**Hand-over after the visit to the towing-tank laboratory**

The laboratory studies how small underwater vehicles steer. It wants a captive torpedo-shaped vehicle, without propulsion, and the yaw rig that holds it under the towing carriage. The hull must report three forces and three moments as it is towed.

**Hull**
- At most 1,300 mm long and 130 mm in diameter, near neutral buoyancy, with 1 kg of instruments kept dry.
- Staff want to see inside during a run.
- Leak test before each campaign: 0.4 bar of vacuum.
- No air pocket that upsets readings, in any roll position.

**Motion and load**
- Tow speed up to 2 m/s, at drift angles to ±30°. At rest, ±180°. Yaw speed 15°/s.
- The yaw axis is vertical and within 150 mm of the hull's mid-length.
- Roll is set by hand in quarter turns.
- Side load is 100 N at mid-body.
- Touching an obstacle at full yaw speed must not wreck the measuring gear.

**Site**
- The carriage's mounting face looks down: four M12 on a 160 mm square, and two 8 mm dowels 160 mm apart.
- Still water lies 650 mm below that face. The hull needs at least 140 mm of water over it.
- Nothing may pierce the surface within 400 mm of the hull.
- A circle of 3.5 m diameter is clear round the yaw axis.
- The hoist lifts 100 kg.
- Fresh water, indoors, up to 12 °C colder than the workshop.
- The carriage's cabinet gives 48 V for a 400 W drive, 24 V and Ethernet. They want a stop button on the rig too.

**Business**
- Two rigs a year. This is a premium product: trustworthy readings come before price.
- We are a small machine shop. At this number no mould or die pays, and two people must be able to assemble and service the rig.

---

## What the water does to the hull

At 2 m/s and 30° of drift the cross-flow is 1 m/s. On the largest hull allowed, with a drag coefficient of 1.1, that gives 1.3 m × 0.13 m × 500 Pa × 1.1 = 93 N, so the 100 N side load is a fair design case. Broadside at 2 m/s would give four times that, so angles beyond ±30° are for use at rest only.

The hull becomes 114.3 mm in diameter, a size of cast acrylic tube, and 1,173 mm long.

## Holding it without spoiling the flow

| Choice | Taken | Alternative | Why it loses |
|---|---|---|---|
| Support | sting into the tail, strut far aft | strut into the hull's back | pierces the surface right above the hull |
| Force balance | inside, at mid-body | on the sting behind the tail | 100 N × 0.67 m = 67 N m; the balance reads 50 |
| Yaw axis | above the hull, with a beam back to the strut | above the strut | hull middle 1.1 m off the axis |
| Reduction | strain wave, 100:1 | 50:1 | 1.27 N m × 50 × 0.8 = 51 N m rated, only 3 above the steady 48 |
| Clear bay joints | tie rods inside | radial screws | holes through the acrylic near the seals |

The strut stands 1,200 mm from the yaw axis. At the waterline it stands about 480 mm behind the tail.

## A long sting bends

The sting is 34 mm stainless tube with a 6 mm wall, and both tethers run inside it. Its weakest loaded section is the front edge of the clamped journal, 30.96 mm outside and 22 mm inside. There 100 N × 1.10 m = 110 N m, over a section modulus of 2,170 mm³, gives 51 MPa.

Stiffness matters more. The sting alone deflects about 4.2 mm and turns the hull 0.33° at full side load (FL³/3EI and FL²/2EI, with I = 54,100 mm⁴). The yaw encoder cannot see this, so the readings need a load correction.

Apart from two slack leads, the hull touches the sting only through the balance. The 40 mm tail opening leaves 3 mm all round. A keyed 1:10 taper joins sting and balance. A captive nut pulls it home and, undone, jacks it out, so nobody hammers on the gauges.

For roll, the journal turns in two bronze half liners. Four M8 screws clamp it, and a dog-point screw enters one of four holes.

## Turning 15°/s with a 1.2 m arm

| Yaw torque | N m |
|---|---|
| Flow on hull, sting and strut (estimate, to be tested) | 45 |
| Seal and bearing (estimate) | 3 |
| Half-second ramp: 18.4 kg m² × 0.262 rad/s ÷ 0.5 s | 10 |
| Needed | 58 |
| Available: 1.27 × 100 × 0.8 | 102 |

The 48 V, 400 W servo motor runs at only 250 rpm for 15°/s. A spring-applied brake holds it, and a magnetic ring measures the output itself.

One crossed-roller ring, 80 × 165 × 22 mm, carries the overhang: (9 kg × 0.60 m + 5 kg × 1.2 m + 4.2 kg × 0.76 m) × 9.81 = 143 N m from beam, strut and sting tube. The beam is 90 × 60 × 3 mm box section.

A fixed stop would cost part of the full turn. A lug on the output therefore throws over a pivoted dog. The dog meets rubber at ±180°, a limit switch at ±182° and steel at ±184°.

The drive is limited to 70 N m with a vehicle on. That is still above the balance's 50 N m range, because no lower limit carries the towing load with margin. Protection therefore rests on stopping the drive within 80 ms of an over-range reading or a lost link, and on the balance's own overload stops of 1,000 N and 200 N m.

## Dry in front, flooded behind

The forward cylinder and first clear bay are dry. The other spaces flood, and have vents at every quarter turn. Each of the four dry joints has two O-rings of 2.62 mm cord in a 2.05 mm gap, a 22% squeeze. The cylinder's screws sit outside the seals in blind holes.

Four rods clamp each clear bay through disc springs, at 530 N a rod. The hull behind the middle bulkhead, the longer part, takes 52 N at 0.31 m, or 16 N m. The joint opens only at about 2,120 N × 55 mm ÷ 2 = 58 N m. The springs keep most of this force when the plastics shrink in cold water.

Three 3 mm steel discs, foam in nose and tail, and the flooded spaces set the trim.

## Pieces for two rigs a year

Apart from the circuit boards, the shop's own pieces are cut from stock, welded or printed.

| Pieces | Material | Process and what it asks |
|---|---|---|
| Nose, front bulkhead, rings, fairing carrier | acetal | turned; both grooves of a seal in one chucking |
| Forward cylinder, middle bulkhead, band | aluminium 6061-T6 | turned, drilled, anodised; cylinder and bulkhead painted |
| Bay and tail tubes | acrylic | ends bored; no cone seats under screws |
| Tail fairing, gear guard, lead clamp | PA12 | powder printed |
| Sensor window | resin | printed |
| Sting, elbow, strut, tie rods | stainless steel 316 | turned, milled, sawn, laser-cut; strut welded |
| Liners, draw nut | phosphor bronze | turned; run against stainless |
| Beam, column and their plates | mild steel S235 | sawn, laser-cut or turned; most are welded, with seats machined afterwards |
| Hub, housings, stop parts | steel C45 | turned, milled; pilots ground |
| Connector box | aluminium 6061-T6 | milled |
| Tray, trim discs | acetal, stainless steel 316 | laser-cut |
| Tray bracket | aluminium 6061-T6 | sawn, drilled |
| Nose and tail floats | rigid foam | turned |
| Box gasket | EPDM rubber | laser-cut |
| Circuit boards, leak probes | FR4 | etched, soldered |

Bought parts include motor, brake, encoders, reducer, bearing, seals, balance, sensors, connectors, springs and fasteners.

## Leads that must not pull on the balance

Two 6 mm tethers carry 24 V and Ethernet through the sting to splices. From there only two limp 3 mm leads cross to the hull, each in a slack coil round the sting. Three underwater plugs let hull, balance and sting come apart without cutting.

Above water, two 5 mm leads hang in a loop under the turntable for the half turn each way. A clamp on the drum and clips on the beam grip its ends. Motor, brake and encoder plug in through a hatch behind the connector box, which carries the stop button.

## Building and opening it

1. Weld beam, column and strut, then machine their seats. Shrink the sting together, then drill its pin and index holes.
2. Build the turntable, close it with the motor flange, and fit it under the column. Add box, beam and strut.
3. Fit tray and boards to the middle bulkhead, close the dry hull forwards and test it under vacuum.
4. Fit band, nose and balance. Draw the sting home, then slide on the aft tubes and tail.
5. Clamp the sting in the elbow and plug in the tethers.

For service, the dry hull opens from the front, and the tray stays on the middle bulkhead.

## Check against the brief

| Target | Verdict |
|---|---|
| Hull 1,300 × 130 mm | met: 1,173 × 114.3 |
| 1 kg of instruments, neutral trim | weight is small beside the 100 N case; neutral trim missed with a full 1 kg, since the hull is trimmed without it and taking off all three discs offsets only 0.12 kg |
| See inside | met: two clear bays and a clear tail tube |
| 0.4 bar vacuum | strength met: hoop stress in the thinned acrylic 0.44 MPa, against a strength of about 70; tightness to be tested, with nose and band off to reach the test plug |
| No upsetting air pockets | vents in all four positions; remainder to be tested |
| Three forces, three moments; 100 N side load | met: balance reads 200 N, and sees 100 N × 0.03 m = 3 of its 50 N m; sting at 51 MPa, and even three times that at the journal's sharp shoulder is below the 200 MPa yield |
| ±30° towing, 15°/s | torque met on estimate, 58 N m against the 70 N m limit; to be tested |
| ±180° at rest | met by gear and stops; the slack of the leads' loop to be tested |
| Yaw axis within 150 mm of mid-length | met: 100 mm |
| Quarter-turn roll | met: four index holes 90° apart |
| Obstacle at full yaw speed | to be tested; depends on the 80 ms trip. Estimate at the balance 100 N m, or 145 without the trip, against stops of 200. But 160 N at the nose puts 160 × 0.55 = 88 N m on the dry bay's joint, which opens at 58: stiffer rod springs must be worked out |
| Mounting face | met: four M12 holes on a 160 mm square, two 8 mm dowel holes 160 mm apart |
| 140 mm of water over the hull | met: 165 mm |
| 400 mm to the surface-piercing part | met: about 480 mm at the waterline |
| 3.5 m clear circle | met: cable loops reach about 1.53 m radius |
| 100 kg hoist | met on estimate: 75 to 85 kg |
| Water 12 °C colder | rod springs lose only about 0.15 of their 0.6 mm squeeze; creep to be tested. Air sealed in at over about half humidity would fog the dry bay, so a drying agent must be added |
| 48 V, 400 W; stop on the rig | met: motor rated for both, button on the box; 24 V and Ethernet have their own sockets |
| Two people, no moulds | no moulds needed; assembly time to be tested |
| Cost | not costed |

Three more weak spots stay open. The laboratory must say whether it takes a load correction for the 0.33° of sting bending, and the balance's reliance on an electronic trip. The box gasket has only 3 mm of flat wall under each side, so the box must shrink from 96 to 92 mm in width.

Open points, not yet in the model that follows:
- With a full 1 kg of instruments and the discs off, 1 − 0.12 = 0.88 kg of lift is missing. Before release the forward cylinder must grow, within the 127 mm of length still allowed, more foam must give the rest, and the fore-and-aft trim must be worked out. The instruments also need a seat, as three boards fill the tray.
- Stiffer rod springs must be worked out, a drying agent added to the dry bay, and the connector box narrowed to 92 mm.

design.py (build123d, millimetres) builds the pieces and their assembly, and ends with product, the parts list, where each made piece names the folder of its shop programs. Its other words: bodies: what moves as one, the first standing still; joins: how the copies of a body hold; joints: a tree, each at 0 in the pose drawn; after: joints that move first; holds_by: the pair that keeps a setting, or hand, or load; stops: copies that meet at the end of a range; couples: gears, screws, belts and cables; followers: pushed along until they touch; cables: drawn only; order: each copy with the way it comes from, and how far; show: about six seconds of the product at work; stands: false if it is held, hung or bolted down; mounted: what a wall, door or bench holds; comes_out: pulls right out; pushed: stays until it is moved on; bends: pressed aside as the other moves; in_place: wound, tied or threaded where it sits; carries: the load of its use; yearly: how many are made in a year; spec: the ratings, loads, sizes and flows of such a product; drives: what moves each axis; tools: tool points with their payload; unit: two parts of one bought reducer or screw. Part 1 of 4:

FILE: design.py
"""Captive torpedo-shaped underwater vehicle on a tail sting, with its yaw turntable.

x runs aft along the hull, z is up, the keel is at z = 0 and the yaw axis is x = y = 0.
Turned pieces are built along their own z from lists of (diameter, z), (diameter, z, chamfer) or
(diameter, z, 0, radius of the arc that leads there). In hull pieces z runs aft and y is up.
"""
from math import asin, atan2, copysign, cos, degrees, hypot, radians, sin, sqrt

from build123d import *


def circle(diameter, count, first=0):
    """Evenly spaced places on a pitch circle."""
    return [(diameter / 2 * cos(radians(a)), diameter / 2 * sin(radians(a))) for a in spaced(count, first)]


def spaced(count, first=0):
    return [first + k * 360 / count for k in range(count)]


def corners(x, y):
    return [(x, y), (-x, y), (-x, -y), (x, -y)]


def bored(d, start, end, chamfer=0.5):
    return [(d, start, chamfer), (d, end, chamfer)]


# ---------------------------------------------------------------- threads (ISO metric coarse) and fits
PITCH = {3: 0.5, 4: 0.7, 5: 0.8, 6: 1, 8: 1.25, 10: 1.5}
CLEAR = {3: 3.4, 4: 4.5, 5: 5.5, 6: 6.6, 8: 9, 10: 11, 12: 14}
CAP_HEAD = {3: (5.5, 2.5), 4: (7, 3), 5: (8.5, 4), 6: (10, 5), 8: (13, 6), 10: (16, 8)}  # head, key
SUNK_HEAD = 2.24  # an ISO 10642 head, in diameters
FINE = 1.5  # pitch of the draw nut and the sockets
RUN_OUT = 2  # pitches drilled beyond a blind thread
GROUND_PLAY, PILOT_PLAY, WELD_PLAY = 0.01, 0.04, 0.4  # on ground pilots, on turned pilots, and on spigots in raw tube
DOWEL_D, DOWEL_L, DOWEL_SLOT, CLOCKING_HOLE = 8, 20, 10, 8.3
COUNTERBORE = (14, 9)  # for an M8 cap screw
GASKET_T, GASKET_FITTED = 2, 1.6

# ---------------------------------------------------------------- hull stations
HULL_D = 114.3
HULL_R = AXIS_Z = HULL_D / 2
NOSE_X, NOSE_L, BAND_L, CYLINDER_L, BAY_L, TAIL_TUBE_L = -487, 165, 79, 134, 150, 205
BULKHEAD_COLLAR, RING_COLLAR, AFT_COLLAR, CARRIER_COLLAR = 6, 14, 6, 4
BAND_X = NOSE_X + NOSE_L
BULKHEAD_X = BAND_X + BAND_L
CYLINDER_X = BULKHEAD_X + BULKHEAD_COLLAR
FRONT_RING_X = CYLINDER_X + CYLINDER_L
DRY_BAY_X = FRONT_RING_X + RING_COLLAR
MIDDLE_X = DRY_BAY_X + BAY_L
WET_BAY_X = MIDDLE_X + RING_COLLAR
AFT_RING_X = WET_BAY_X + BAY_L
TAIL_TUBE_X = AFT_RING_X + AFT_COLLAR
CARRIER_X = TAIL_TUBE_X + TAIL_TUBE_L
TAIL_X = CARRIER_X + CARRIER_COLLAR

# ---------------------------------------------------------------- hull joints
SEAL_BORE, RING_BORE, NOSE_SOCKET = 104, 80, 94
DRY_BORE = 79  # of the front bulkhead and the first ring, where the floors of the blind screw holes keep the water out
SPIGOT_PLAY = 0.15
SPIGOT_D = SEAL_BORE - SPIGOT_PLAY
SPIGOT_L, SEAL_SPIGOT_L, SHORT_SPIGOT_L = 16, 14, 5
O_RING_BORE, O_RING_CORD = 99, 2.62
GROOVE_W, GROOVE_D, GROOVE_AT = 3.6, SEAL_BORE - 2 * 2.05, (3.8, 9.8)  # piston grooves for 2.62 cord, from the spigot's end
LEAD_IN = (SEAL_BORE + 1.4, 2)  # 20 degrees, for the O-rings
SINK_D, SINK_DEPTH, HULL_SCREW_L, LONG_SCREW_L = 9.6, 0.32, 12, 16
CYLINDER_TAP, BAND_TAP = (4, 9), (4, 12.5)
SCREW_IN, CYLINDER_SCREW_IN = 9, 18  # from the end of a shell
LAND_D, LANDS = LEAD_IN[0] - SPIGOT_PLAY, (SCREW_IN + 2.5, CYLINDER_SCREW_IN + 2.5)  # wider under the screws, so that the O-rings pass their holes uncut
NOSE_SCREWS, CYLINDER_SCREWS, TUBE_SCREWS = spaced(4, 45), spaced(8, 22.5), spaced(8, 22.5)
VENT_D, VENTS = 4, spaced(4, 90)  # in every roll step, each flooded space has a vent on top and a drain below
RING_VENTS = circle(94, 4)

# ---------------------------------------------------------------- nose and band: three tangent arcs
TIP_R, TIP_SLOPE, CHEEK_R, CHEEK_SLOPE = 26, radians(38), 100, radians(10)
TIP_END = (TIP_R * cos(TIP_SLOPE), TIP_R * (1 - sin(TIP_SLOPE)))
CHEEK_END = (TIP_END[0] + CHEEK_R * (cos(CHEEK_SLOPE) - cos(TIP_SLOPE)), TIP_END[1] + CHEEK_R * (sin(TIP_SLOPE) - sin(CHEEK_SLOPE)))
FLANK_R = (HULL_R - CHEEK_END[0]) / (1 - cos(CHEEK_SLOPE))
FLANK_END = CHEEK_END[1] + FLANK_R * sin(CHEEK_SLOPE)


def flank(z):
    """Hull radius at z aft of the nose tip."""
    return HULL_R - FLANK_R + sqrt(FLANK_R**2 - (FLANK_END - z) ** 2)


NOSE_CAVITY = [(44, 22), (76, 70), (90, 130)]
NOSE_VENT_Z, NOSE_SCREW_Z = 140, NOSE_L - SCREW_IN
NOSE = ([(0, 0), (2 * TIP_END[0], TIP_END[1], 0, TIP_R), (2 * CHEEK_END[0], CHEEK_END[1], 0, CHEEK_R), (2 * flank(NOSE_L), NOSE_L, 0, FLANK_R)],
        [(0, NOSE_CAVITY[0][1]), *NOSE_CAVITY, (NOSE_CAVITY[-1][0], NOSE_L - SPIGOT_L - 1), (NOSE_SOCKET, NOSE_L - SPIGOT_L - 1), (NOSE_SOCKET, NOSE_L, 0.5)])
GLUE_GAP = 0.2
FOAM_STEM = (RING_BORE - 2, 210)  # reaches into the band
FOAM_D, FOAM_END, FOAM_WAIST = NOSE_CAVITY[-1][0] - 2 * GLUE_GAP, NOSE_L - SPIGOT_L - 0.3, (NOSE_VENT_Z - 4, NOSE_VENT_Z + 4)  # shut in by the band's spigot
NOSE_FOAM = ([*((d - 2 * GLUE_GAP, z + GLUE_GAP) for d, z in NOSE_CAVITY), (FOAM_D, FOAM_END), (FOAM_STEM[0], FOAM_END), (*FOAM_STEM, 1)], None)
BAND_BORE, BAND_SCREW_Z = 98, BAND_L - SCREW_IN
BAND = ([(NOSE_SOCKET - SPIGOT_PLAY, -SPIGOT_L, 0.8), (NOSE_SOCKET - SPIGOT_PLAY, 0), (2 * flank(NOSE_L), 0), (2 * flank(NOSE_L + BAND_L), BAND_L, 0, FLANK_R)],
        [(RING_BORE, -SPIGOT_L, 0.5), (RING_BORE, 4), (BAND_BORE, 9), (BAND_BORE, BAND_L - SPIGOT_L - 1), (SEAL_BORE, BAND_L - SPIGOT_L - 1), (SEAL_BORE, BAND_L, 0.5)])
WINDOW_Z, WINDOW_DIAMOND, WINDOW_RADII, WINDOW_LIP, WINDOW_PORT = 38, (48, 16), (5, 30), (4, 2), 5

# ---------------------------------------------------------------- bulkheads, rings and tubes
BULKHEAD_END, FRONT_RING_NOSE = 32, 35
MIDDLE_END, AFT_RING_END = RING_COLLAR + SHORT_SPIGOT_L, AFT_COLLAR + SPIGOT_L
BALANCE_PILOT = (30, 3)
SEAM = 1.5  # the V-groove between the forward cylinder and the first ring


def collared(start, collar, end, fore=0, aft=0, seam=0.3):
    """A flush collar between two spigots; fore and aft are the lengths of the screw lands on them, seam the chamfer on its front edge."""
    front = [(SPIGOT_D, -fore), (LAND_D, -fore, 0.3), (LAND_D, 0)] if fore else [(SPIGOT_D, 0)]
    back = [(LAND_D, collar), (LAND_D, collar + aft, 0.3), (SPIGOT_D, collar + aft)] if aft else [(SPIGOT_D, collar)]
    return [(SPIGOT_D, start, 0.8), *front, (HULL_D, 0, seam), (HULL_D, collar, 0.3), *back, (SPIGOT_D, end, 0.8)]


BULKHEAD_STEP = BULKHEAD_COLLAR + LANDS[0]  # past the screws, its bore opens to clear the collet nut that mills the tray's slots
FRONT_BULKHEAD = (collared(-SPIGOT_L, BULKHEAD_COLLAR, BULKHEAD_END, aft=LANDS[0]),
                  [(0, 0), (DRY_BORE, 0), (DRY_BORE, BULKHEAD_STEP), (RING_BORE, BULKHEAD_STEP), (RING_BORE, BULKHEAD_END, 0.5)])
FRONT_BULKHEAD_GROOVES = [BULKHEAD_END - g for g in GROOVE_AT]
FRONT_RING = (collared(-FRONT_RING_NOSE, RING_COLLAR, RING_COLLAR + SEAL_SPIGOT_L, fore=LANDS[1], seam=SEAM), bored(DRY_BORE, -FRONT_RING_NOSE, RING_COLLAR + SEAL_SPIGOT_L))
FRONT_RING_GROOVES = [g - FRONT_RING_NOSE for g in GROOVE_AT] + [RING_COLLAR + SEAL_SPIGOT_L - g for g in GROOVE_AT]
MIDDLE_BULKHEAD = (collared(-SEAL_SPIGOT_L, RING_COLLAR, MIDDLE_END),
                   [(0, MIDDLE_END - BALANCE_PILOT[1]), (BALANCE_PILOT[0], MIDDLE_END - BALANCE_PILOT[1]), (BALANCE_PILOT[0], MIDDLE_END, 0.5)])
MIDDLE_GROOVES = [g - SEAL_SPIGOT_L for g in GROOVE_AT]
AFT_RING = (collared(-SHORT_SPIGOT_L, AFT_COLLAR, AFT_RING_END), bored(RING_BORE, -SHORT_SPIGOT_L, AFT_RING_END))
CARRIER = (collared(-SPIGOT_L, CARRIER_COLLAR, CARRIER_COLLAR + SPIGOT_L), bored(RING_BORE, -SPIGOT_L, CARRIER_COLLAR + SPIGOT_L))
SEAL_SPAN = (LANDS[0] + 0.2 + LEAD_IN[1], CYLINDER_L - LANDS[1] - 0.2 - LEAD_IN[1])
CYLINDER = ([(HULL_D, 0, 0.3), (HULL_D, CYLINDER_L, SEAM)],
            [(LEAD_IN[0], 0, 0.5), (LEAD_IN[0], SEAL_SPAN[0] - LEAD_IN[1]), *bored(SEAL_BORE, *SEAL_SPAN, 0), (LEAD_IN[0], SEAL_SPAN[1] + LEAD_IN[1]), (LEAD_IN[0], CYLINDER_L, 0.5)])
CYLINDER_SCREW_Z = (SCREW_IN, CYLINDER_L - CYLINDER_SCREW_IN)
ACRYLIC_BORE = 101.6  # 4 inch cast tube


def clear_tube(length):
    """A cast tube with a seal bore in each end."""
    end = [(LEAD_IN[0], 0), (SEAL_BORE, LEAD_IN[1]), (SEAL_BORE, SPIGOT_L + 1), (ACRYLIC_BORE, SPIGOT_L + 3)]
    return bored(HULL_D, 0, length, 0), end + [(d, length - z) for d, z in reversed(end)]


BAY_TUBE, TAIL_TUBE = clear_tube(BAY_L), clear_tube(TAIL_TUBE_L)
TAIL_TUBE_SCREW_Z, SPOT_FACE = (SCREW_IN, TAIL_TUBE_L - SCREW_IN), (8.5, 2.3)  # flat seats for button heads: a cone would craze the acrylic
ROD_D, ROD_HOLE, ROD_SPOTS, ROD_TAP = 6, 6.2, circle(90, 4, 45), (5, 10.5)
ROD_STUD, ROD_UNDER, ROD_OVER, ROD_RELIEF = 9, 4, 13, (3.8, 2)
# Each nut is set three quarters of a turn past snug. Its disc springs then press with 530 N, and follow the plastics as they cool and creep
ROD_WASHER, ROD_SPRING, ROD_SPRING_FREE, ROD_SQUEEZE = (5.3, 10, 1), (5.2, 10), 5, 0.6
ROD_SPRING_L = ROD_SPRING_FREE - ROD_SQUEEZE
DRY_FACE_X, WET_FACE_X = MIDDLE_X - SEAL_SPIGOT_L, MIDDLE_X + MIDDLE_END
FRONT_ROD_SPAN, AFT_ROD_SPAN = DRY_FACE_X - FRONT_RING_X + FRONT_RING_NOSE, AFT_RING_X + AFT_RING_END - WET_FACE_X


def tie_rod(span):
    m = ROD_TAP[0]
    return [(m, -ROD_STUD, 0.6), (m, 0), (ROD_D, 0), (ROD_D, span - ROD_UNDER), (m, span - ROD_UNDER), (m, span + ROD_OVER, 0.6)], None


# ---------------------------------------------------------------- tail: two tangent arcs
TAIL_R, TAIL_SLOPE, STERN_R, STERN_SLOPE = 1100, radians(12), 30, radians(53)
TAIL_KNEE = (HULL_R - TAIL_R * (1 - cos(TAIL_SLOPE)), TAIL_R * sin(TAIL_SLOPE))
TAIL_END = (TAIL_KNEE[0] - STERN_R * (cos(TAIL_SLOPE) - cos(STERN_SLOPE)), TAIL_KNEE[1] + STERN_R * (sin(STERN_SLOPE) - sin(TAIL_SLOPE)))
TAIL_WALL, TAIL_SOCKET, TAIL_OPENING = 3, SEAL_BORE + 0.4, 40
TAIL_VENT_Z, TAIL_VENT_D = 52, 9
SIDE_VENT_D = 5  # vent and drain of the tail when it lies on its side


def tail(z, under=0):
    """Radius of the tail, or of a surface so far under it, at z aft of its front edge."""
    return HULL_R - TAIL_R + sqrt((TAIL_R - under) ** 2 - z**2)


TAIL_SOCKET_L = sqrt((TAIL_R - TAIL_WALL) ** 2 - (TAIL_R - HULL_R + TAIL_SOCKET / 2) ** 2)
TAIL = ([(HULL_D, 0), (2 * TAIL_KNEE[0], TAIL_KNEE[1], 0, TAIL_R), (2 * TAIL_END[0], TAIL_END[1], 0, STERN_R)],
        [(TAIL_SOCKET, 0, 0.5), (TAIL_SOCKET, TAIL_SOCKET_L), (2 * tail(TAIL_KNEE[1], TAIL_WALL), TAIL_KNEE[1], 0, TAIL_R - TAIL_WALL), (TAIL_OPENING, TAIL_END[1] - 4), (TAIL_OPENING, TAIL_END[1])])
TAIL_FOAM_Z, TAIL_FOAM_BORE = (70, 225), 41
TAIL_FOAM = ([(2 * tail(TAIL_FOAM_Z[0], TAIL_WALL + GLUE_GAP), TAIL_FOAM_Z[0]), (2 * tail(TAIL_FOAM_Z[1], TAIL_WALL + GLUE_GAP), TAIL_FOAM_Z[1], 0, TAIL_R - TAIL_WALL - GLUE_GAP)],
             bored(TAIL_FOAM_BORE, *TAIL_FOAM_Z, 0))

# ---------------------------------------------------------------- ports, trim, tray and boards
PORT = 10  # M10 x 1.5 bulkhead ports
PORT_HEX, PORT_STEM, PLUG_L = 16, 15, 9
PORT_R, POWER_ANGLE, ETHERNET_ANGLE, BALANCE_ANGLE = 42, 180, 90, 0  # a hexagon turns clear of the balance's flange
MIDDLE_PORTS = [circle(2 * PORT_R, 1, a)[0] for a in (POWER_ANGLE, ETHERNET_ANGLE, BALANCE_ANGLE)]
ANODE, ANODE_SPOT, ANODE_TAP = (18, 11), (0, -40), (5, 10.5)  # its seat and thread are masked from the anodising, so that it bears on bare metal
DEPTH_PORT, VACUUM_PORT = (0, 24), (-24, 18)
TRIM_SPOT, TRIM_TAP = (0, -14), (5, 11.3)
TRIM_D, TRIM_T, TRIM_COUNT = 50, 3, 3  # the hull then weighs what it displaces, about 6.9 kg
TRAY_X, TRAY_W, TRAY_T, TRAY_TOP, TRAY_CORNER = (BULKHEAD_X + 4, DRY_FACE_X - 1), 62, 6, -12, 4
PRONG_W, PRONG_IN, PRONG_Y = 10, 6, (-15, 15)  # the tray's tip sits in the front bulkhead
PRONG_SLOT, PRONG_SLOT_DEPTH, PRONG_LEAD_IN = (PRONG_W + TRAY_T + 1, TRAY_T + 0.2), PRONG_IN + 1.5, 1.5
PRONG_SPOTS = [(y, TRAY_TOP - TRAY_T / 2) for y in PRONG_Y]
BRACKET = (14, 50, 12)
BRACKET_Z = TRAY_TOP - TRAY_T - BRACKET[2] / 2
BRACKET_SPOTS, BRACKET_TAP = [(y, BRACKET_Z) for y in (-8, 8)], (4, 7.5)
TRAY_SCREW_SPOTS = [(DRY_FACE_X - BRACKET[0] / 2, y) for y in (-18, 18)]
STANDOFF_L, POST_L, STANDOFF_STUD, STANDOFF_TAP = 8, 15, 6, (3, 7)
BOARD_T, BOARD_W, BOARD_EDGE, BOARD_HOLE, BOARD_CORNER = 1.6, 56, 4.5, 3.2, 3
CONTROL_L, BRIDGE_L, POWER_L = 100, 90, 40
CONTROL_X, BRIDGE_X, POWER_X = -166, -66, 6
POWER_PLUGS = {"tether": (12, -11), "control": (-13, -11)}
BRIDGE_PLUGS = {"balance": (38, 0), "control": (-32, -14)}  # the bus plug stands aside, out of the Ethernet plug's way
CONTROL_PLUGS = {"power": (22, 23), "bridge": (22, -21), "depth": (-28, 21), "front probe": (-30, -21), "aft probe": (-8, -21), "ethernet": (37, 6)}
MODULE, MODULE_HEADER, MODULE_ROWS = (25, 23), (15.2, 2.5, 2.5), 20.32  # WIZ850io, with its jack looking aft
RJ45 = ((16, 13.5, 21), (11.9, 8.2, 15), 21)  # 8P8C: the jack, its mouth, and how far plug and boot stand out
# The front ring parts the dry space into two sumps. Each has a ring-shaped leak probe, with a pair of strips at the bottom in every roll step
PROBE_D, PROBE_BORE, PROBE_NOTCH = 99, 74, 7
PROBE_HOLES, PROBE_PLUG, PROBE_STRIP, PROBE_STRIP_R = circle(89, 4, 25), (-39.5, 17), (12, 1), (46.2, 48)
PROBE_FACES = [Location((0, 0, -FRONT_RING_NOSE), (180, 0, 0)), Pos(0, 0, RING_COLLAR + SEAL_SPIGOT_L)]


def board_holes(length):
    return corners(length / 2 - BOARD_EDGE, BOARD_W / 2 - BOARD_EDGE)


TRAY_STANDOFFS = [(at + x, y) for at, length in ((CONTROL_X, CONTROL_L), (BRIDGE_X, BRIDGE_L), (POWER_X, POWER_L)) for x, y in board_holes(length)]
TRAY_LIGHTENING = [(CONTROL_X, 60), (BRIDGE_X, 50)]  # middle and length of the windows under the boards

# ---------------------------------------------------------------- balance and sting
BALANCE_L, BALANCE_D, BALANCE_FLANGE = 100, 38, (60, 10)
BALANCE_OUTLET, BALANCE_OUTLET_Z = circle(46, 1, 300)[0], (22, 32)  # on its weighed end, so that the lead doesn't bridge it
BALANCE_SPOTS, BALANCE_TAP = circle(48, 6, 30), (5, 11.5)
BALANCE_DOWELS, BALANCE_DOWEL = circle(48, 3)[:2], (4, 12)  # 120 degrees apart, so that it seats one way only
BALANCE_DOWEL_HOLE, BALANCE_SLOT = BALANCE_DOWEL[0] + 0.02, 5  # the first dowel locates it; the second only clocks it, in a slot that points at the first
TAPER_D, TAPER_L, TAPER = 26, 34, 1 / 10
KEY_W, TAPER_KEY_L, TAPER_KEY_Z, TAPER_KEY_FLOOR = 5, 20, -16, 9.5  # DIN 6885 A
STING_D, STING_WALL = 34, 6
STING_BORE = STING_D - 2 * STING_WALL
TIP_X, TIP_COLLAR, TIP_L = WET_FACE_X + BALANCE_L, (37, 3, 9), 78
SHANK_D, SHANK_L, SHANK_TIGHT, TIP_PIN = 24, 40, 0.04, (6, 32)  # shrunk into the tube; pin and index holes are cut afterwards, in a jig that sets by the keyway
STING_TIP = ([(TAPER_D - TAPER * TAPER_L, -TAPER_L, 1), (TAPER_D + TAPER * TIP_COLLAR[1], TIP_COLLAR[1]), (TIP_COLLAR[0], TIP_COLLAR[1], 0.3), (TIP_COLLAR[0], TIP_COLLAR[2]),
              (STING_D, TIP_COLLAR[2]), (STING_D, TIP_L, 0.3), (SHANK_D + SHANK_TIGHT, TIP_L), (SHANK_D + SHANK_TIGHT, TIP_L + SHANK_L, 1)], None)
# The nut is captive on the tip. Tightened, it pulls on the collar; undone, it bears on a retaining ring and jacks the taper out
NUT_THREAD, NUT_D, NUT_BORE, NUT_FLATS, NUT_Z, NUT_RELIEF = 39, 50, STING_D + 0.4, 46, (-14, 15), (39.6, 3)  # M39 x 1.5
DRAW_NUT = (bored(NUT_D, *NUT_Z, 1), [(NUT_THREAD, NUT_Z[0], 0.5), (NUT_THREAD, NUT_RELIEF[1]), (NUT_RELIEF[0], NUT_RELIEF[1]), (NUT_RELIEF[0], TIP_COLLAR[2]),
                                      (NUT_BORE, TIP_COLLAR[2]), (NUT_BORE, NUT_Z[1], 0.3)])
NUT_FLAT_L = 12
JACK_GROOVE, JACK_RING, JACK_Z = (32.3, 1.6), (3.8, 1.5, 5.4), NUT_Z[1] + 1  # DIN 471 for a 34 shaft: the ring's width, thickness and lugs
STRUT_X, ELBOW_D, ELBOW_BORE, LINER_BORE = 1200, 70, 37, 31
LINER = (bored(ELBOW_BORE, -ELBOW_D / 2, ELBOW_D / 2, 0), bored(LINER_BORE, -ELBOW_D / 2, ELBOW_D / 2))
LINER_SPOTS, LINER_TAP, LINER_TAP_Z = [(-20, 0), (20, 0)], (3, 7), ELBOW_BORE / 2 - 0.5  # two screws hold each half liner
LINER_SINK, LINER_SCREW_L = 7.4, 8  # their heads lie 0.3 under the bore
JOURNAL_D, JOURNAL_L = LINER_BORE - PILOT_PLAY, ELBOW_D + 0.2  # turned on the sting itself
STING_X, STING_OVER, STING_FLATS = TIP_X + TIP_L, 54, (30, 14)  # the flats take a spanner for rolling
JOURNAL_Z = STRUT_X - STING_X
STING_L = JOURNAL_Z + STING_OVER
STING_TUBE = ([(STING_D, 0), (STING_D, STING_L, 1)], [(SHANK_D, 0, 0.5), (SHANK_D, SHANK_L + 1), (STING_BORE, SHANK_L + 1), (STING_BORE, STING_L, 1.5)])
INDEX_RISE, INDEX_HOLE, INDEX_SCREW, INDEX_SEAT = 30, 5.6, (8, 25, 5.5, 4.3), (14, 36)  # ISO 4028 dog point in the fixed elbow, on its far side
INDEX_ANGLES = spaced(4, INDEX_RISE)
INDEX_R = JOURNAL_D / 2 - INDEX_SCREW[3] + INDEX_SCREW[1]  # tightened until its shoulder bears on the journal
STING_SLOT_X, STING_SLOT = 338, (56, 16)  # both tethers go in on top, and leave through the open aft end
EDGING = (1.2, 1.5, 1)  # rubber round the slot: wall, lip and the lip's thickness
# The tethers end in splices that are tied to the sting. Only two fine, limp leads cross the balance, each in a slack coil round the sting
STING_TIE_X, SPLICE = 294, (8, 24)
COIL_X, COIL_R, COIL_PITCH = 208, 29, 18
SPLICE_Y = SPLICE[0] / 2 + 0.1
SPLICE_Z = sqrt((STING_D + SPLICE[0]) ** 2 / 4 - SPLICE_Y**2)

# ---------------------------------------------------------------- elbow, strut and beam
ELBOW_GAP, ELBOW_H, CAP_H, ELBOW_SPIGOT_L = 0.5, 40, 32, 8
STRUT_D, STRUT_WALL = 60.3, 4
STRUT_SPIGOT = STRUT_D - 2 * STRUT_WALL - WELD_PLAY
ELBOW = ([(ELBOW_D, ELBOW_GAP, 0.5), (ELBOW_D, ELBOW_H, 1), (STRUT_SPIGOT, ELBOW_H), (STRUT_SPIGOT, ELBOW_H + ELBOW_SPIGOT_L, 1)], None)
ELBOW_CAP = ([(ELBOW_D, -CAP_H, 2), (ELBOW_D, -ELBOW_GAP, 0.5)], None)
CLAMP_SPOTS, CLAMP_TAP = corners(11, 24.5), (8, 19)
BEAM_X, BEAM_W, BEAM_H, BEAM_WALL, BEAM_R, BEAM_Z = (-88, 1285), 90, 60, 3, 6, AXIS_Z + 380
BEAM_TOP, BEAM_BOTTOM = BEAM_Z + BEAM_H / 2, BEAM_Z - BEAM_H / 2
END_CAP_T, END_CAP_STEP = 5, 1.5
# After welding, the pad is machined true to the beam's flange and the elbow true to the strut's plate: that levels the sting and aims it at the yaw axis
PAD, PAD_T, STRUT_PLATE_T, PLATE_CORNER = (130, 76), 14, 14, 8
STRUT_SEAT = (STRUT_D + WELD_PLAY, 2)
STRUT_SPOTS, STRUT_DOWELS, STRUT_VENT = corners(50, 24), [(-50, 0), (50, 0)], 12
STRUT_PLATE_Z = BEAM_BOTTOM - PAD_T - STRUT_PLATE_T
STRUT_L = STRUT_PLATE_Z + STRUT_SEAT[1] - AXIS_Z - ELBOW_H
NECK_D, NECK_WALL, NECK_HOLE, NECK_PROUD, NECK_SEAT = 60, 8, 60.4, 5, 5
OUTPUT_D, TABLE_Z, BEAM_FLANGE_T, OUTPUT_PILOT = 165, BEAM_TOP + 46, 13, (70, 3)
OUTPUT_SPOTS, OUTPUT_DOWEL = circle(140, 8, 22.5), [(0, 70)]  # 8 x M10 on a 140 circle
ACCESS_SPOTS, ACCESS_D = [(x, y) for x, y in OUTPUT_SPOTS if abs(y) < BEAM_W / 2], 18  # for the key
NECK_Z = BEAM_BOTTOM - NECK_PROUD
NECK_L = TABLE_Z - BEAM_FLANGE_T + NECK_SEAT - NECK_Z
BEAM_FLANGE = ([(OUTPUT_D, -BEAM_FLANGE_T, 1), (OUTPUT_D, 0, 0.5), (OUTPUT_PILOT[0] - PILOT_PLAY, 0), (OUTPUT_PILOT[0] - PILOT_PLAY, OUTPUT_PILOT[1], 0.5)],
               [(NECK_HOLE, -BEAM_FLANGE_T, 0.5), (NECK_HOLE, NECK_SEAT - BEAM_FLANGE_T), (NECK_D - 2 * NECK_WALL, NECK_SEAT - BEAM_FLANGE_T), (NECK_D - 2 * NECK_WALL, OUTPUT_PILOT[1], 0.5)])
GROMMET_X, GROMMET_HOLE = 1120, 25
BEAM_SOCKETS = [(-20, 0), (20, 0)]
BEAM_CABLE_D, TETHER_D, FINE_LEAD_D, CABLE_SQUEEZE = 5, 6, 3, 0.5  # clips, ties and the clamp press so far into a jacket
CLIP, CLIP_FOOT = (10, 2 * BEAM_CABLE_D, BEAM_CABLE_D - CABLE_SQUEEZE, 1.2), 11  # P-clip: long, wide and high inside, thick; from the cables to its screw
CLIP_SPOTS = [(x, CLIP_FOOT) for x in (185, 440, 980)]
BEAM_TIE_X, STRUT_TIES_Z, TIE = 712, (AXIS_Z + 145, AXIS_Z + 205), (4.8, 1.2)

# ---------------------------------------------------------------- turntable, heights from its output face
LOWER_D, LOWER_Z, UPPER_D, UPPER_Z, FLANGE_Z = 200, 4, 250, 64, 119
DRUM_PILOT, DRUM_GAP = (196, 3), 0.2  # the drums seat under their screws, not at the rim
SEAL, SEAL_Z = (110, 130, 12), 18  # DIN 3760 lip seal
BEARING, BEARING_Z, BEARING_SPLIT, BEARING_SINK = (80, 165, 22), 36, 124, (9.5, 5.4)  # crossed-roller ring RU124
BEARING_TOP = BEARING_Z + BEARING[2]
NIPPLE, NIPPLE_ANGLE, NIPPLE_Z = (6, 5.5), 90, BEARING_Z + BEARING[2] / 2  # DIN 71412 A; it feeds the ring's grease groove from the far side
INNER_SPOTS, OUTER_SPOTS, RING_TAP = circle(97, 10, 18), circle(148, 10, 18), (5, 10)
DRUM_SPOTS, DRUM_TAP = circle(182.5, 8, 22.5), (8, 17)
HUB_FLANGE_T, HUB_TOP = 16, 68
SPLINE_D, SPLINE_T, SPLINE_Z, SPLINE_SPOTS = 110, 14, 98, circle(100, 12, 15)  # size 32 strain-wave set
FLEX_D, FLEX_BOSS, FLEX_PILOT, FLEX_SPOTS, FLEX_TAP = 81.4, (54, 5), 26, circle(40, 8), (8, 13)
WEB_Z, WEB_BORE, RECESS_Z, RECESS_D = 86, 88, 102, 206
STOP_BORE, RIM_Z = 144, 71
BEARING_HOUSING = ([(LOWER_D, LOWER_Z, 2), (LOWER_D, UPPER_Z - DRUM_GAP, 0.5), (DRUM_PILOT[0] - GROUND_PLAY, UPPER_Z - DRUM_GAP), (DRUM_PILOT[0] - GROUND_PLAY, UPPER_Z + DRUM_PILOT[1], 0.5)],
                   [(OUTPUT_D + 4, LOWER_Z, 1), (OUTPUT_D + 4, SEAL_Z), (SEAL[1], SEAL_Z, 1), (SEAL[1], SEAL_Z + SEAL[2]), (BEARING_SPLIT + 2, SEAL_Z + SEAL[2]),
                    (BEARING_SPLIT + 2, BEARING_Z, 0.5), (BEARING[1], BEARING_Z), (BEARING[1], UPPER_Z + DRUM_PILOT[1], 1)])
GEAR_HOUSING = (bored(UPPER_D, UPPER_Z, FLANGE_Z, 1),
                [(DRUM_PILOT[0], UPPER_Z, 0.5), (DRUM_PILOT[0], UPPER_Z + DRUM_PILOT[1]), (BEARING[1], UPPER_Z + DRUM_PILOT[1], 0.5), (BEARING[1], RIM_Z), (STOP_BORE, RIM_Z, 0.5),
                 (STOP_BORE, WEB_Z), (WEB_BORE, WEB_Z, 0.5),
                 (WEB_BORE, SPLINE_Z, 0.5), (SPLINE_D, SPLINE_Z), (SPLINE_D, RECESS_Z, 0.5), (RECESS_D, RECESS_Z), (RECESS_D, FLANGE_Z, 0.5)])
HUB = ([(OUTPUT_D, 0, 0.5), (OUTPUT_D, HUB_FLANGE_T, 0.5), (SEAL[0], HUB_FLANGE_T), (SEAL[0], BEARING_Z - 3), (SEAL[0] - 2, BEARING_Z), (BEARING[0], BEARING_Z),
        (BEARING[0], HUB_TOP, 1), (FLEX_PILOT - GROUND_PLAY, HUB_TOP), (FLEX_PILOT - GROUND_PLAY, HUB_TOP + 4, 0.5)],
       [(OUTPUT_PILOT[0], 0, 0.5), (OUTPUT_PILOT[0], OUTPUT_PILOT[1] + 1), (0, OUTPUT_PILOT[1] + 1)])
SCALE, SCALE_Z = (144, 160, 4), 66  # magnetic encoder ring
STOP_R, LUG_D, LUG_Z, RIM_W = 63, 14, 79, 15


def stop_ring(top):
    """With a rim up to that height, from which the stop lug is cut."""
    land, rim = SCALE[0] - PILOT_PLAY, (2 * STOP_R - RIM_W, 2 * STOP_R + RIM_W)
    return ([(114, BEARING_TOP), (114, BEARING_TOP + 1), (SCALE[1], BEARING_TOP + 1, 0.5), (SCALE[1], SCALE_Z, 0.5), (land, SCALE_Z), (land, HUB_TOP, 0.5), (rim[1], HUB_TOP), (rim[1], top)],
            [*bored(BEARING[0] + 0.1, BEARING_TOP, HUB_TOP), (rim[0], HUB_TOP), (rim[0], top)])


# The lug throws a pivoted dog aside. At YAW_RANGE the dog meets a rubber buffer, at YAW_TRIP it covers a limit switch, and at YAW_STOP it lies
# between lug and housing, which bear the drive's peak torque. The buffer pushes it off the switch again.
YAW_RANGE, YAW_TRIP, YAW_STOP = 180, 182, 184
DOG_R, DOG_L, DOG_W, DOG_BOSS, DOG_T, DOG_PLAY, PIVOT_D, PIVOT_L = 88, 32, 10, 14, 11.7, 0.05, 8, 12
DOG_PIVOT, DOG_BAY, BUFFER_BAY = (-DOG_R, 0), DOG_BOSS + 4, 14
BUFFER, BUFFER_ARM = (10, 10, 4, 10), 11  # diameter, height, stud, stud length
BUFFER_SINK = 5  # its steel foot, 1.2 thick, is sunk in the web, so that the dog meets only the rubber's free end


def dog_swing(yaw):
    x, y = DOG_R + STOP_R * cos(radians(yaw)), -STOP_R * sin(radians(yaw))
    return degrees(atan2(y, x) + asin((LUG_D + DOG_W) / 2 / hypot(x, y)))


def swung(along, aside, swing):
    """Two places beside the stop dog, swung so far each way."""
    c, s = cos(radians(swing)), sin(radians(swing))
    return [(along * c - aside * s - DOG_R, side * (along * s + aside * c)) for side in (1, -1)]


DOG_SWING = dog_swing(YAW_STOP)
BUFFER_SPOTS, SWITCH_SPOTS = swung(BUFFER_ARM, (DOG_W + BUFFER[0]) / 2, dog_swing(YAW_RANGE)), swung(DOG_L, DOG_W / 2, dog_swing(YAW_TRIP))
SWITCH, SWITCH_Z = (8, 1, 18), WEB_Z + 0.5  # short M8 x 1 inductive switch, 1.5 mm range; its thread sets the gap and the trip point
SWITCH_SEAT = (20, 4)  # sinks its nut; the lead leaves its back with 14.5 of headroom, and needs 10.5
HEAD, HEAD_R, HEAD_ANGLE, HEAD_PITCH, HEAD_LEAD_D = (9, 28, 15.5), 76, 135, 20, 8  # read head
HEAD_SPOT = circle(2 * HEAD_R, 1, HEAD_ANGLE)[0]
HEAD_SPOTS = [(HEAD_SPOT[0] + x, HEAD_SPOT[1] + y) for x, y in circle(HEAD_PITCH, 2, HEAD_ANGLE + 90)]
HEAD_BAY = (39, 12)
RATIO = 100
# The three sensors plug into a junction board in the recess, and that into a socket in the drum's far side. No lead goes to the lid, and a ring fences off the gear
GUARD = (SPLINE_D + 0.6, 115, FLANGE_Z - RECESS_Z - 0.4)
JUNCTION, JUNCTION_R, JUNCTION_ANGLE, JUNCTION_HOLES, JUNCTION_SPACER = (32, 34), 77, 84, [(0, -12.5), (0, 12.5)], (3.2, 6, 3)
JUNCTION_PLUGS = {"socket": (12, -6), "switch 1": (-12, -11), "switch 2": (-12, -2.5), "head": (-12, 8)}
SENSOR_CLIP, SENSOR_CLIP_FOOT, SENSOR_CLIP_R, SENSOR_CLIP_ANGLE = (8, 2 * FINE_LEAD_D, FINE_LEAD_D - CABLE_SQUEEZE, 1), 8, 73, 122
RECESS_TAP = (3, 7)
DRUM_FLAT, DRUM_FLAT_H = UPPER_D / 2 - 1.5, 30  # seats of that socket and of the lead clamp
GEAR_PORT_ANGLE, GEAR_PORT_Z, GEAR_PORT_TAP, GEAR_PORT_WAY = 45, 107, 11.5, 8
# Two like halves grip the vehicle's leads where their moving loop begins; the flared mouths keep each bend to three diameters
LEAD_CLAMP, LEAD_CLAMP_ANGLE, LEAD_LANES, LEAD_FLARE = (32, DRUM_FLAT_H, 8), 90, (-8, 8), (10, 3 * BEAM_CABLE_D)  # wide, high, thick; a flare's length and radius
LEAD_CLAMP_SPOTS, LEAD_CLAMP_TAP, LEAD_CLAMP_WASHER = [(0, -7), (0, 7)], (4, 10), (4.3, 9, 0.8)

# ---------------------------------------------------------------- flange, column and motor, heights as for the turntable
FLANGE_FLATS, FLANGE_T = 252, 15
FLANGE_TOP = FLANGE_Z + FLANGE_T
FLANGE_SPOTS, FLANGE_DOWEL = circle(226, 16, 11.25), circle(226, 1)
COLUMN_W, COLUMN_WALL, COLUMN_R, COLUMN_L = 120, 8, 14, 270  # length
# After welding, the column's foot and top plate are faced parallel. The foot stands on the flange's turned face, metal to metal, with flange sealant
COLUMN_Z = FLANGE_TOP
COLUMN_DOWELS = [(side * (COLUMN_W - COLUMN_WALL) / 2, 12) for side in (-1, 1)]  # off centre, so that it seats one way only
COLUMN_DOWEL, FOOT_DOWEL_HOLE = (4, 12), (4 + PILOT_PLAY, 7)
DRAIN_D, DRAIN_Z = 4, 3.5  # lets condensate out at the far corner
CLEAT, CLEAT_SPOTS = (116, 55, 20), [(-27, 35), (27, 35)]
# The cleats only clamp. They go on once the foot is seated and are screwed to the column on a 0.2 feeler; their bolts then draw them down to the flange, which presses the foot on its seat
CLEAT_BOLTS, CLEAT_HOLE, CLEAT_SINK, CLEAT_TAP = (-45, 45), 9.5, (15, 10), (8, 12)
SIGHT_Z, SIGHT_D = 278, 25
WALL_SCREW_SPOTS, WALL_SCREW = [(-40, 310), (40, 310)], (6, 8)  # they blank two spare threads in the front wall
TOP_PLATE, TOP_PLATE_T, TOP_SPOTS = 200, 12, corners(80, 80)  # 4 x M12 on a 160 square; it closes the column
TOP_DOWELS = circle(160, 2)  # for the carriage's two 8 mm dowels, reamed in line with the foot's
MOTOR_W, MOTOR_L, MOTOR_FLANGE_T, MOTOR_PILOT, MOTOR_SPOTS = 60, 100, 8, (50, 3), circle(70, 4, 45)  # 60 mm servo flange
MOTOR_SHAFT, REAR_SHAFT, REAR_FLAT, MOTOR_TAP = (14, 30), 8, 3.5, (5, 9.5)
MOTOR_KEY_L, MOTOR_KEY_Z, MOTOR_KEY_FLOOR = 16, -19, 4  # DIN 6885 A
LID_SPIGOT, LID_RECESS, LID_BLANK = (RECESS_D - 2 * GROUND_PLAY, 3), 150, 275  # the spigot centres the motor on the gear
COLUMN_FLANGE = ([(LID_SPIGOT[0], -LID_SPIGOT[1], 0.5), (LID_SPIGOT[0], 0), (LID_BLANK, 0), (LID_BLANK, FLANGE_T)],
                 [(LID_RECESS, -LID_SPIGOT[1], 0.5), (LID_RECESS, 0), (MOTOR_PILOT[0], 0), (MOTOR_PILOT[0], FLANGE_T, 0.5)])
BRAKE_D, BRAKE_L, BRAKE_SPOTS = 58, 32, circle(48, 3, 30)
ENCODER_D, ENCODER_L, ENCODER_EAR_T, ENCODER_SPOTS = 36, 20, 3, circle(46, 2)
# The sockets of motor, brake and encoder all face the hatch behind the connector box, where their latching plugs go in by hand
MOTOR_PLUG, SMALL_PLUG = ((20, 16, 12), (16, 12, 8), 18), ((12, 10, 12), (9, 7, 8), 18)  # the socket, its mouth, and how far the plug stands out
MOTOR_SOCKET, BRAKE_SOCKET, ENCODER_SOCKET = (MOTOR_W / 2 + 10, 85), (BRAKE_D / 2 + 10, 15), (ENCODER_D / 2 + 10, 9)  # their mouths: from the axis, and up
LATCH = (4, 0.6, 4)  # wide, high, and its depth in the mouth
BRAKE_Z = FLANGE_TOP + MOTOR_L
ENCODER_Z = BRAKE_Z + BRAKE_L
BOX, BOX_Z, BOX_WALL, BOX_POST, BOX_R = (96, 100, 50), 244, 5, 14, 6.5  # wide, high, deep
BOX_SPOTS = corners(BOX[0] / 2 - BOX_POST / 2, BOX[1] / 2 - BOX_POST / 2)
HATCH = (60, 82, 10)  # in the column's wall, covered by the box: wide, high, corner
M23, M12_SOCKET, BUTTON = 20, 16, 22  # mounting threads of the sockets and the stop button
POWER_SOCKET, SIGNAL_SOCKET = (-17, 23), (17, 23)  # on top: across, out from the column
VEHICLE_SOCKETS, LEAD_SOCKETS, BUTTON_SPOT = [(-16, 23), (14, 23)], [(-12, 33), (14, 33)], (27, 8)

M12_L, M23_L, PLUG_OVER, PLUG_BODY, ANGLED_PLUG = 16, 26, 8, 38, (15, 28)  # sockets, and the plugs on them

ON_TOP, BELOW = (Align.CENTER, Align.CENTER, Align.MIN), (Align.CENTER, Align.CENTER, Align.MAX)


# ================================================================ features
def contours(outside, inside=None):
    """Outer and inner contour of a turned piece as (diameter, z, arc radius), with the chamfers worked out."""
    inside = inside or [(0, outside[0][1]), (0, outside[-1][1])]
    floor, lid = ([(0, outside[end][1])] * (outside[end][0] > 0 == inside[end][0] and inside[end][1] != outside[end][1]) for end in (0, -1))
    outside = floor + outside + lid
    loop, result = [(*p, 0, 0)[:4] for p in outside + inside[::-1]], ([], [])
    for k, (d, z, chamfer, radius) in enumerate(loop):
        side = result[k >= len(outside)]
        if not chamfer:
            side.append((d, z, radius))
            continue
        for d2, z2, _, _ in (loop[k - 1], loop[(k + 1) % len(loop)]):
            share = chamfer / hypot((d2 - d) / 2, z2 - z)
            side.append((d + (d2 - d) * share, z + (z2 - z) * share, 0))
    return result[0], result[1][::-1]


def half_section(outside, inside=None):
    outer, inner = contours(outside, inside)
    with BuildSketch(Plane.XZ) as section:
        with BuildLine():
            for side in (outer, inner):
                for (d1, z1, _), (d2, z2, radius) in zip(side, side[1:]):
                    if radius:
                        RadiusArc((d1 / 2, z1), (d2 / 2, z2), -radius)
                    else:
                        Line((d1 / 2, z1), (d2 / 2, z2))
            for end in (0, -1):
                if outer[end][:2] != inner[end][:2]:
                    Line((outer[end][0] / 2, outer[end][1]), (inner[end][0] / 2, inner[end][1]))
        make_face()
    return section.sketch


def groove(root, over, start, end):
    revolve(half_section(bored(over + 1, start, end, 0), bored(root, start, end, 0)), Axis.Z, mode=Mode.SUBTRACT)


def seal_grooves(middles):
    for z in middles:
        groove(GROOVE_D, SPIGOT_D, z - GROOVE_W / 2, z + GROOVE_W / 2)


def up(spots, z):
    """Places on a face that looks up."""
    return [Location((x, y, z)) for x, y in spots]


def down(spots, z):
    """Places on a face that looks down."""
    return [Location((x, y, z), (180, 0, 0)) for x, y in spots]


def radial(angles, z, r):
    """Places round a cylinder, each looking outward."""
    return [Rot(0, 0, a) * Pos(r, 0, z) * Rot(0, 90, 0) for a in angles]


def toward_hatch(y, z):
    """A place on the drive's +y side, looking outward."""
    return Location((0, y, z), (-90, 0, 0))


def hole(d, depth):
    Cylinder(d / 2, depth, align=BELOW, mode=Mode.SUBTRACT)


def tapped(d, depth):
    """A blind thread, with the tap drill's run-out under it."""
    hole(d, depth)
    hole(round(d - PITCH[d], 1), depth + RUN_OUT * PITCH[d])


def reamed(d, depth):
    """A blind dowel hole, with the drill's run-out under it."""
    hole(d, depth)
    hole(d - 0.2, depth + 1)


def radial_hole(d, depth):
    Cylinder(d / 2, 2 * depth, mode=Mode.SUBTRACT)


def countersunk(wall=8):
    CounterSinkHole(CLEAR[4] / 2, SINK_D / 2, wall, 90)


def plate(width, height, corner):
    with BuildSketch() as outline:
        RectangleRounded(width, height, corner)
    return outline.sketch


def hexagon(flats, z=0):
    with BuildSketch(Plane.XY.offset(z)) as outline:
        RegularPolygon(flats / 2, 6, major_radius=False, rotation=30)
    return outline.sketch


def slot(length, width, plane):
    with BuildSketch(plane) as outline:
        SlotOverall(length, width)
    return outline.sketch


def keyway_plane(floor, z):
    """The floor of a keyway on the +y side of a shaft along z."""
    return Plane((0, floor, z), x_dir=(0, 0, 1), z_dir=(0, 1, 0))


def turned(outside, inside=None):
    with BuildPart() as part:
        revolve(half_section(outside, inside), Axis.Z)
    return part.part


# ================================================================ hull
def make_nose():
    with BuildPart() as part:
        revolve(half_section(*NOSE), Axis.Z)
        with Locations(*radial(NOSE_SCREWS, NOSE_SCREW_Z, flank(NOSE_SCREW_Z))):
            countersunk()
        with Locations(*radial(VENTS, NOSE_VENT_Z, flank(NOSE_VENT_Z))):  # vents and drains
            radial_hole(VENT_D, 9)
    return part.part


def make_nose_foam():
    with BuildPart() as part:
        revolve(half_section(*NOSE_FOAM), Axis.Z)
        groove(RING_BORE, FOAM_D, *FOAM_WAIST)  # joins the nose's vents and drains
    return part.part


def window_outline(more=0):
    with BuildSketch(Plane((0, 0, WINDOW_Z), x_dir=(-1, 0, 0), z_dir=(0, 1, 0))) as outline:
        across, along = WINDOW_DIAMOND
        Polygon((across, 0), (0, along), (-across, 0), (0, -along), align=None)
        fillet(outline.vertices().filter_by(lambda v: abs(v.X) > across - 1), WINDOW_RADII[0])
        fillet(outline.vertices().filter_by(lambda v: abs(v.X) < 1), WINDOW_RADII[1])
        if more:
            offset(amount=more)
    return outline.sketch


def make_band():
    with BuildPart() as part:
        revolve(half_section(*BAND), Axis.Z)
        extrude(window_outline(), HULL_D, mode=Mode.SUBTRACT)
        with Locations(*radial(NOSE_SCREWS, -SCREW_IN, NOSE_SOCKET / 2)):
            hole(4, 9)
        with Locations(*radial(NOSE_SCREWS, BAND_SCREW_Z, flank(NOSE_L + BAND_SCREW_Z))):
            countersunk()
        with Locations(*radial(VENTS[1:], WINDOW_Z, flank(NOSE_L + WINDOW_Z))):  # vents and drains
            radial_hole(VENT_D, 9)
    return part.part

def make_sensor_window():
    """Lets the depth sensor feel the static pressure, and vents the band."""
    lip_d = BAND_BORE - GLUE_GAP
    with BuildPart() as lip:  # bonded under the band's wall
        revolve(half_section(bored(lip_d, 0, BAND_L, 0), bored(lip_d - 2 * WINDOW_LIP[1], 0, BAND_L, 0)), Axis.Z)
        extrude(window_outline(WINDOW_LIP[0]), HULL_D, mode=Mode.INTERSECT)
    with BuildPart() as part:
        revolve(half_section(BAND[0][-2:], bored(lip_d - 1, 0, BAND_L, 0)), Axis.Z)
        extrude(window_outline(-0.35), HULL_D, mode=Mode.INTERSECT)
        add(lip.part)
        with Locations(*radial(VENTS[:1], WINDOW_Z, HULL_R)):
            hole(WINDOW_PORT, 14)
    return part.part


def make_front_bulkhead():
    with BuildPart() as part:
        revolve(half_section(*FRONT_BULKHEAD), Axis.Z)
        seal_grooves(FRONT_BULKHEAD_GROOVES)
        with Locations(*radial(NOSE_SCREWS, -SCREW_IN, SPIGOT_D / 2)):
            tapped(*BAND_TAP)
        with Locations(*radial(CYLINDER_SCREWS, BULKHEAD_COLLAR + SCREW_IN, LAND_D / 2)):
            tapped(*CYLINDER_TAP)
        with Locations(*down([DEPTH_PORT, VACUUM_PORT], -SPIGOT_L)):
            hole(PORT, SPIGOT_L)
        with Locations(*down([TRIM_SPOT], -SPIGOT_L)):
            tapped(*TRIM_TAP)
        for place in up(PRONG_SPOTS, 0):
            extrude(slot(*PRONG_SLOT, Plane(place)), -PRONG_SLOT_DEPTH, mode=Mode.SUBTRACT)
            mouth = part.edges(Select.LAST).filter_by_position(Axis.Z, 0, 0)
            chamfer(mouth, PRONG_LEAD_IN)
    return part.part


def make_forward_cylinder():
    with BuildPart() as part:
        revolve(half_section(*CYLINDER), Axis.Z)
        for z in CYLINDER_SCREW_Z:
            with Locations(*radial(CYLINDER_SCREWS, z, HULL_R)):
                countersunk()
    return part.part


PROBE_THREADS = [face * p for face in PROBE_FACES for p in up(PROBE_HOLES, 0)]


def make_front_ring():
    with BuildPart() as part:
        revolve(half_section(*FRONT_RING), Axis.Z)
        seal_grooves(FRONT_RING_GROOVES)
        with Locations(*ROD_SPOTS):
            Hole(ROD_HOLE / 2)
        with Locations(*radial(CYLINDER_SCREWS, -CYLINDER_SCREW_IN, LAND_D / 2)):
            tapped(*CYLINDER_TAP)
        with Locations(*PROBE_THREADS):
            tapped(*STANDOFF_TAP)
    return part.part


def make_middle_bulkhead():
    """Closes the dry bay, and hands all of the hull's load to the balance."""
    with BuildPart() as part:
        revolve(half_section(*MIDDLE_BULKHEAD), Axis.Z)
        seal_grooves(MIDDLE_GROOVES)
        with Locations(*MIDDLE_PORTS):
            Hole(PORT / 2)
        with Locations(*up(ROD_SPOTS, MIDDLE_END), *down(ROD_SPOTS, -SEAL_SPIGOT_L)):
            tapped(*ROD_TAP)
        with Locations(*up(BALANCE_SPOTS, MIDDLE_END)):
            tapped(*BALANCE_TAP)
        with Locations(*up(BALANCE_DOWELS, MIDDLE_END)):
            reamed(BALANCE_DOWEL[0], BALANCE_DOWEL[1] / 2)
        with Locations(*down(BRACKET_SPOTS, -SEAL_SPIGOT_L)):
            tapped(*BRACKET_TAP)
        with Locations(*up([ANODE_SPOT], MIDDLE_END)):
            tapped(*ANODE_TAP)
    return part.part


def make_aft_ring():
    with BuildPart() as part:
        revolve(half_section(*AFT_RING), Axis.Z)
        with Locations(*ROD_SPOTS):
            Hole(ROD_HOLE / 2)
        with Locations(*RING_VENTS):
            Hole(VENT_D / 2)
        with Locations(*radial(TUBE_SCREWS, AFT_COLLAR + SCREW_IN, SPIGOT_D / 2)):
            hole(4, 14)
    return part.part


def make_fairing_carrier():
    with BuildPart() as part:
        revolve(half_section(*CARRIER), Axis.Z)
        with Locations(*RING_VENTS):
            Hole(VENT_D / 2)
        with Locations(*radial(TUBE_SCREWS, -SCREW_IN, SPIGOT_D / 2), *radial(CYLINDER_SCREWS, CARRIER_COLLAR + SCREW_IN, SPIGOT_D / 2)):
            hole(4, 14)
    return part.part


def make_bay_tube():
    return turned(*BAY_TUBE)


def make_tail_tube():
    with BuildPart() as part:
        revolve(half_section(*TAIL_TUBE), Axis.Z)
        for z in TAIL_TUBE_SCREW_Z:
            with Locations(*radial(TUBE_SCREWS, z, HULL_R)):
                CounterBoreHole(CLEAR[4] / 2, SPOT_FACE[0] / 2, SPOT_FACE[1], 8)
    return part.part


def make_tail_fairing():
    with BuildPart() as part:
        revolve(half_section(*TAIL), Axis.Z)
        with Locations(*radial(CYLINDER_SCREWS, SCREW_IN, tail(SCREW_IN))):
            countersunk()
        for angles, d in ((VENTS[::2], TAIL_VENT_D), (VENTS[1::2], SIDE_VENT_D)):
            with Locations(*radial(angles, TAIL_VENT_Z, tail(TAIL_VENT_Z))):
                radial_hole(d, 8)
    return part.part


def make_tail_foam():
    return turned(*TAIL_FOAM)


def rod(span):
    with BuildPart() as part:
        revolve(half_section(*tie_rod(span)), Axis.Z)
        for z in (-ROD_RELIEF[1], span - ROD_UNDER):
            groove(ROD_RELIEF[0], ROD_D, z, z + ROD_RELIEF[1])
    return part.part


def make_front_rod():
    return rod(FRONT_ROD_SPAN)


def make_aft_rod():
    return rod(AFT_ROD_SPAN)


def make_trim_disc():
    """Trims the hull to neutral buoyancy"""
    with BuildPart() as part:
        Cylinder(TRIM_D / 2, TRIM_T, align=ON_TOP)
        Hole(CLEAR[TRIM_TAP[0]] / 2)
    return part.part


def make_tray():
    with BuildPart() as part:
        with BuildSketch():
            with Locations((sum(TRAY_X) / 2, 0)):
                RectangleRounded(TRAY_X[1] - TRAY_X[0], TRAY_W, TRAY_CORNER)
            with Locations(*[(TRAY_X[0], y) for y in PRONG_Y]):
                RectangleRounded(2 * (TRAY_X[0] - BULKHEAD_X + PRONG_IN), PRONG_W, 2)
            for x, length in TRAY_LIGHTENING:
                with Locations((x, 0)):
                    SlotOverall(length, TRAY_W / 2, mode=Mode.SUBTRACT)
        extrude(amount=TRAY_T)
        with Locations(*TRAY_STANDOFFS):
            Hole(STANDOFF_TAP[0] / 2)
        with Locations(*TRAY_SCREW_SPOTS):
            Hole(CLEAR[4] / 2)
    return part.part


def make_tray_bracket():
    with BuildPart() as part:
        Box(*BRACKET)
        with Locations(*[(0, y) for _, y in TRAY_SCREW_SPOTS]):
            Hole(4 / 2)
        with Locations(*[Location((0, y, 0), (0, 90, 0)) for y, _ in BRACKET_SPOTS]):
            Hole(CLEAR[4] / 2)
    return part.part


def board(length, width, holes):
    with BuildPart() as part:
        extrude(plate(length, width, BOARD_CORNER), BOARD_T)
        with Locations(*holes):
            Hole(BOARD_HOLE / 2)
    return part.part


def make_control_board():
    return board(CONTROL_L, BOARD_W, board_holes(CONTROL_L))


def make_bridge_board():
    return board(BRIDGE_L, BOARD_W, board_holes(BRIDGE_L))


def make_power_board():
    return board(POWER_L, BOARD_W, board_holes(POWER_L))


def make_junction_board():
    return board(*JUNCTION, JUNCTION_HOLES)


def probe_outline():
    with BuildSketch() as outline:
        Circle(PROBE_D / 2)
        Circle(PROBE_BORE / 2, mode=Mode.SUBTRACT)
        for x, y in ROD_SPOTS:
            with Locations(Location((x, y), degrees(atan2(y, x))) * Pos(PROBE_NOTCH / 2, 0)):
                SlotCenterToCenter(PROBE_NOTCH, PROBE_NOTCH, mode=Mode.SUBTRACT)
    return outline.sketch


def make_leak_probe():
    with BuildPart() as part:
        extrude(probe_outline(), BOARD_T)
        with Locations(*PROBE_HOLES):
            Hole(BOARD_HOLE / 2)
    return part.part


# ================================================================ sting, strut and beam
def make_sting_tip():
    with BuildPart() as part:
        revolve(half_section(*STING_TIP), Axis.Z)
        groove(JACK_GROOVE[0], STING_D, JACK_Z, JACK_Z + JACK_GROOVE[1])
        extrude(slot(TAPER_KEY_L, KEY_W, keyway_plane(TAPER_KEY_FLOOR, TAPER_KEY_Z)), KEY_W, mode=Mode.SUBTRACT)
        with Locations(*radial([90], TIP_L + SHANK_L / 2, STING_D / 2)):
            hole(TIP_PIN[0], STING_D)
    return part.part


def make_draw_nut():
    with BuildPart() as part:
        revolve(half_section(*DRAW_NUT), Axis.Z)
        with Locations(*up(circle(NUT_FLATS + 10, 2), NUT_Z[1])):
            Box(10, NUT_D, NUT_FLAT_L, align=BELOW, mode=Mode.SUBTRACT)
    return part.part


def tube(d, wall, length):
    return turned(bored(d, 0, length, 0), bored(d - 2 * wall, 0, length, 0))


def sting_slot(z=0, more=0):
    return slot(*(size + 2 * more for size in STING_SLOT), keyway_plane(0, z))


def make_sting_tube():
    """One piece from the tip's socket to the journal; the sting has no weld."""
    flats, flat_l = STING_FLATS
    with BuildPart() as part:
        revolve(half_section(*STING_TUBE), Axis.Z)
        groove(JOURNAL_D, STING_D, JOURNAL_Z - JOURNAL_L / 2, JOURNAL_Z + JOURNAL_L / 2)
        extrude(sting_slot(STING_SLOT_X - STING_X), STING_D, mode=Mode.SUBTRACT)
        with Locations(*up(circle(flats + STING_WALL, 2, 90), STING_L)):
            Box(STING_D, STING_WALL, flat_l, align=BELOW, mode=Mode.SUBTRACT)
        with Locations(*radial([90], SHANK_L / 2, STING_D / 2)):
            hole(TIP_PIN[0], STING_D)
        with Locations(*radial(INDEX_ANGLES, JOURNAL_Z, STING_D / 2)):
            hole(INDEX_HOLE, 10)
    return part.part
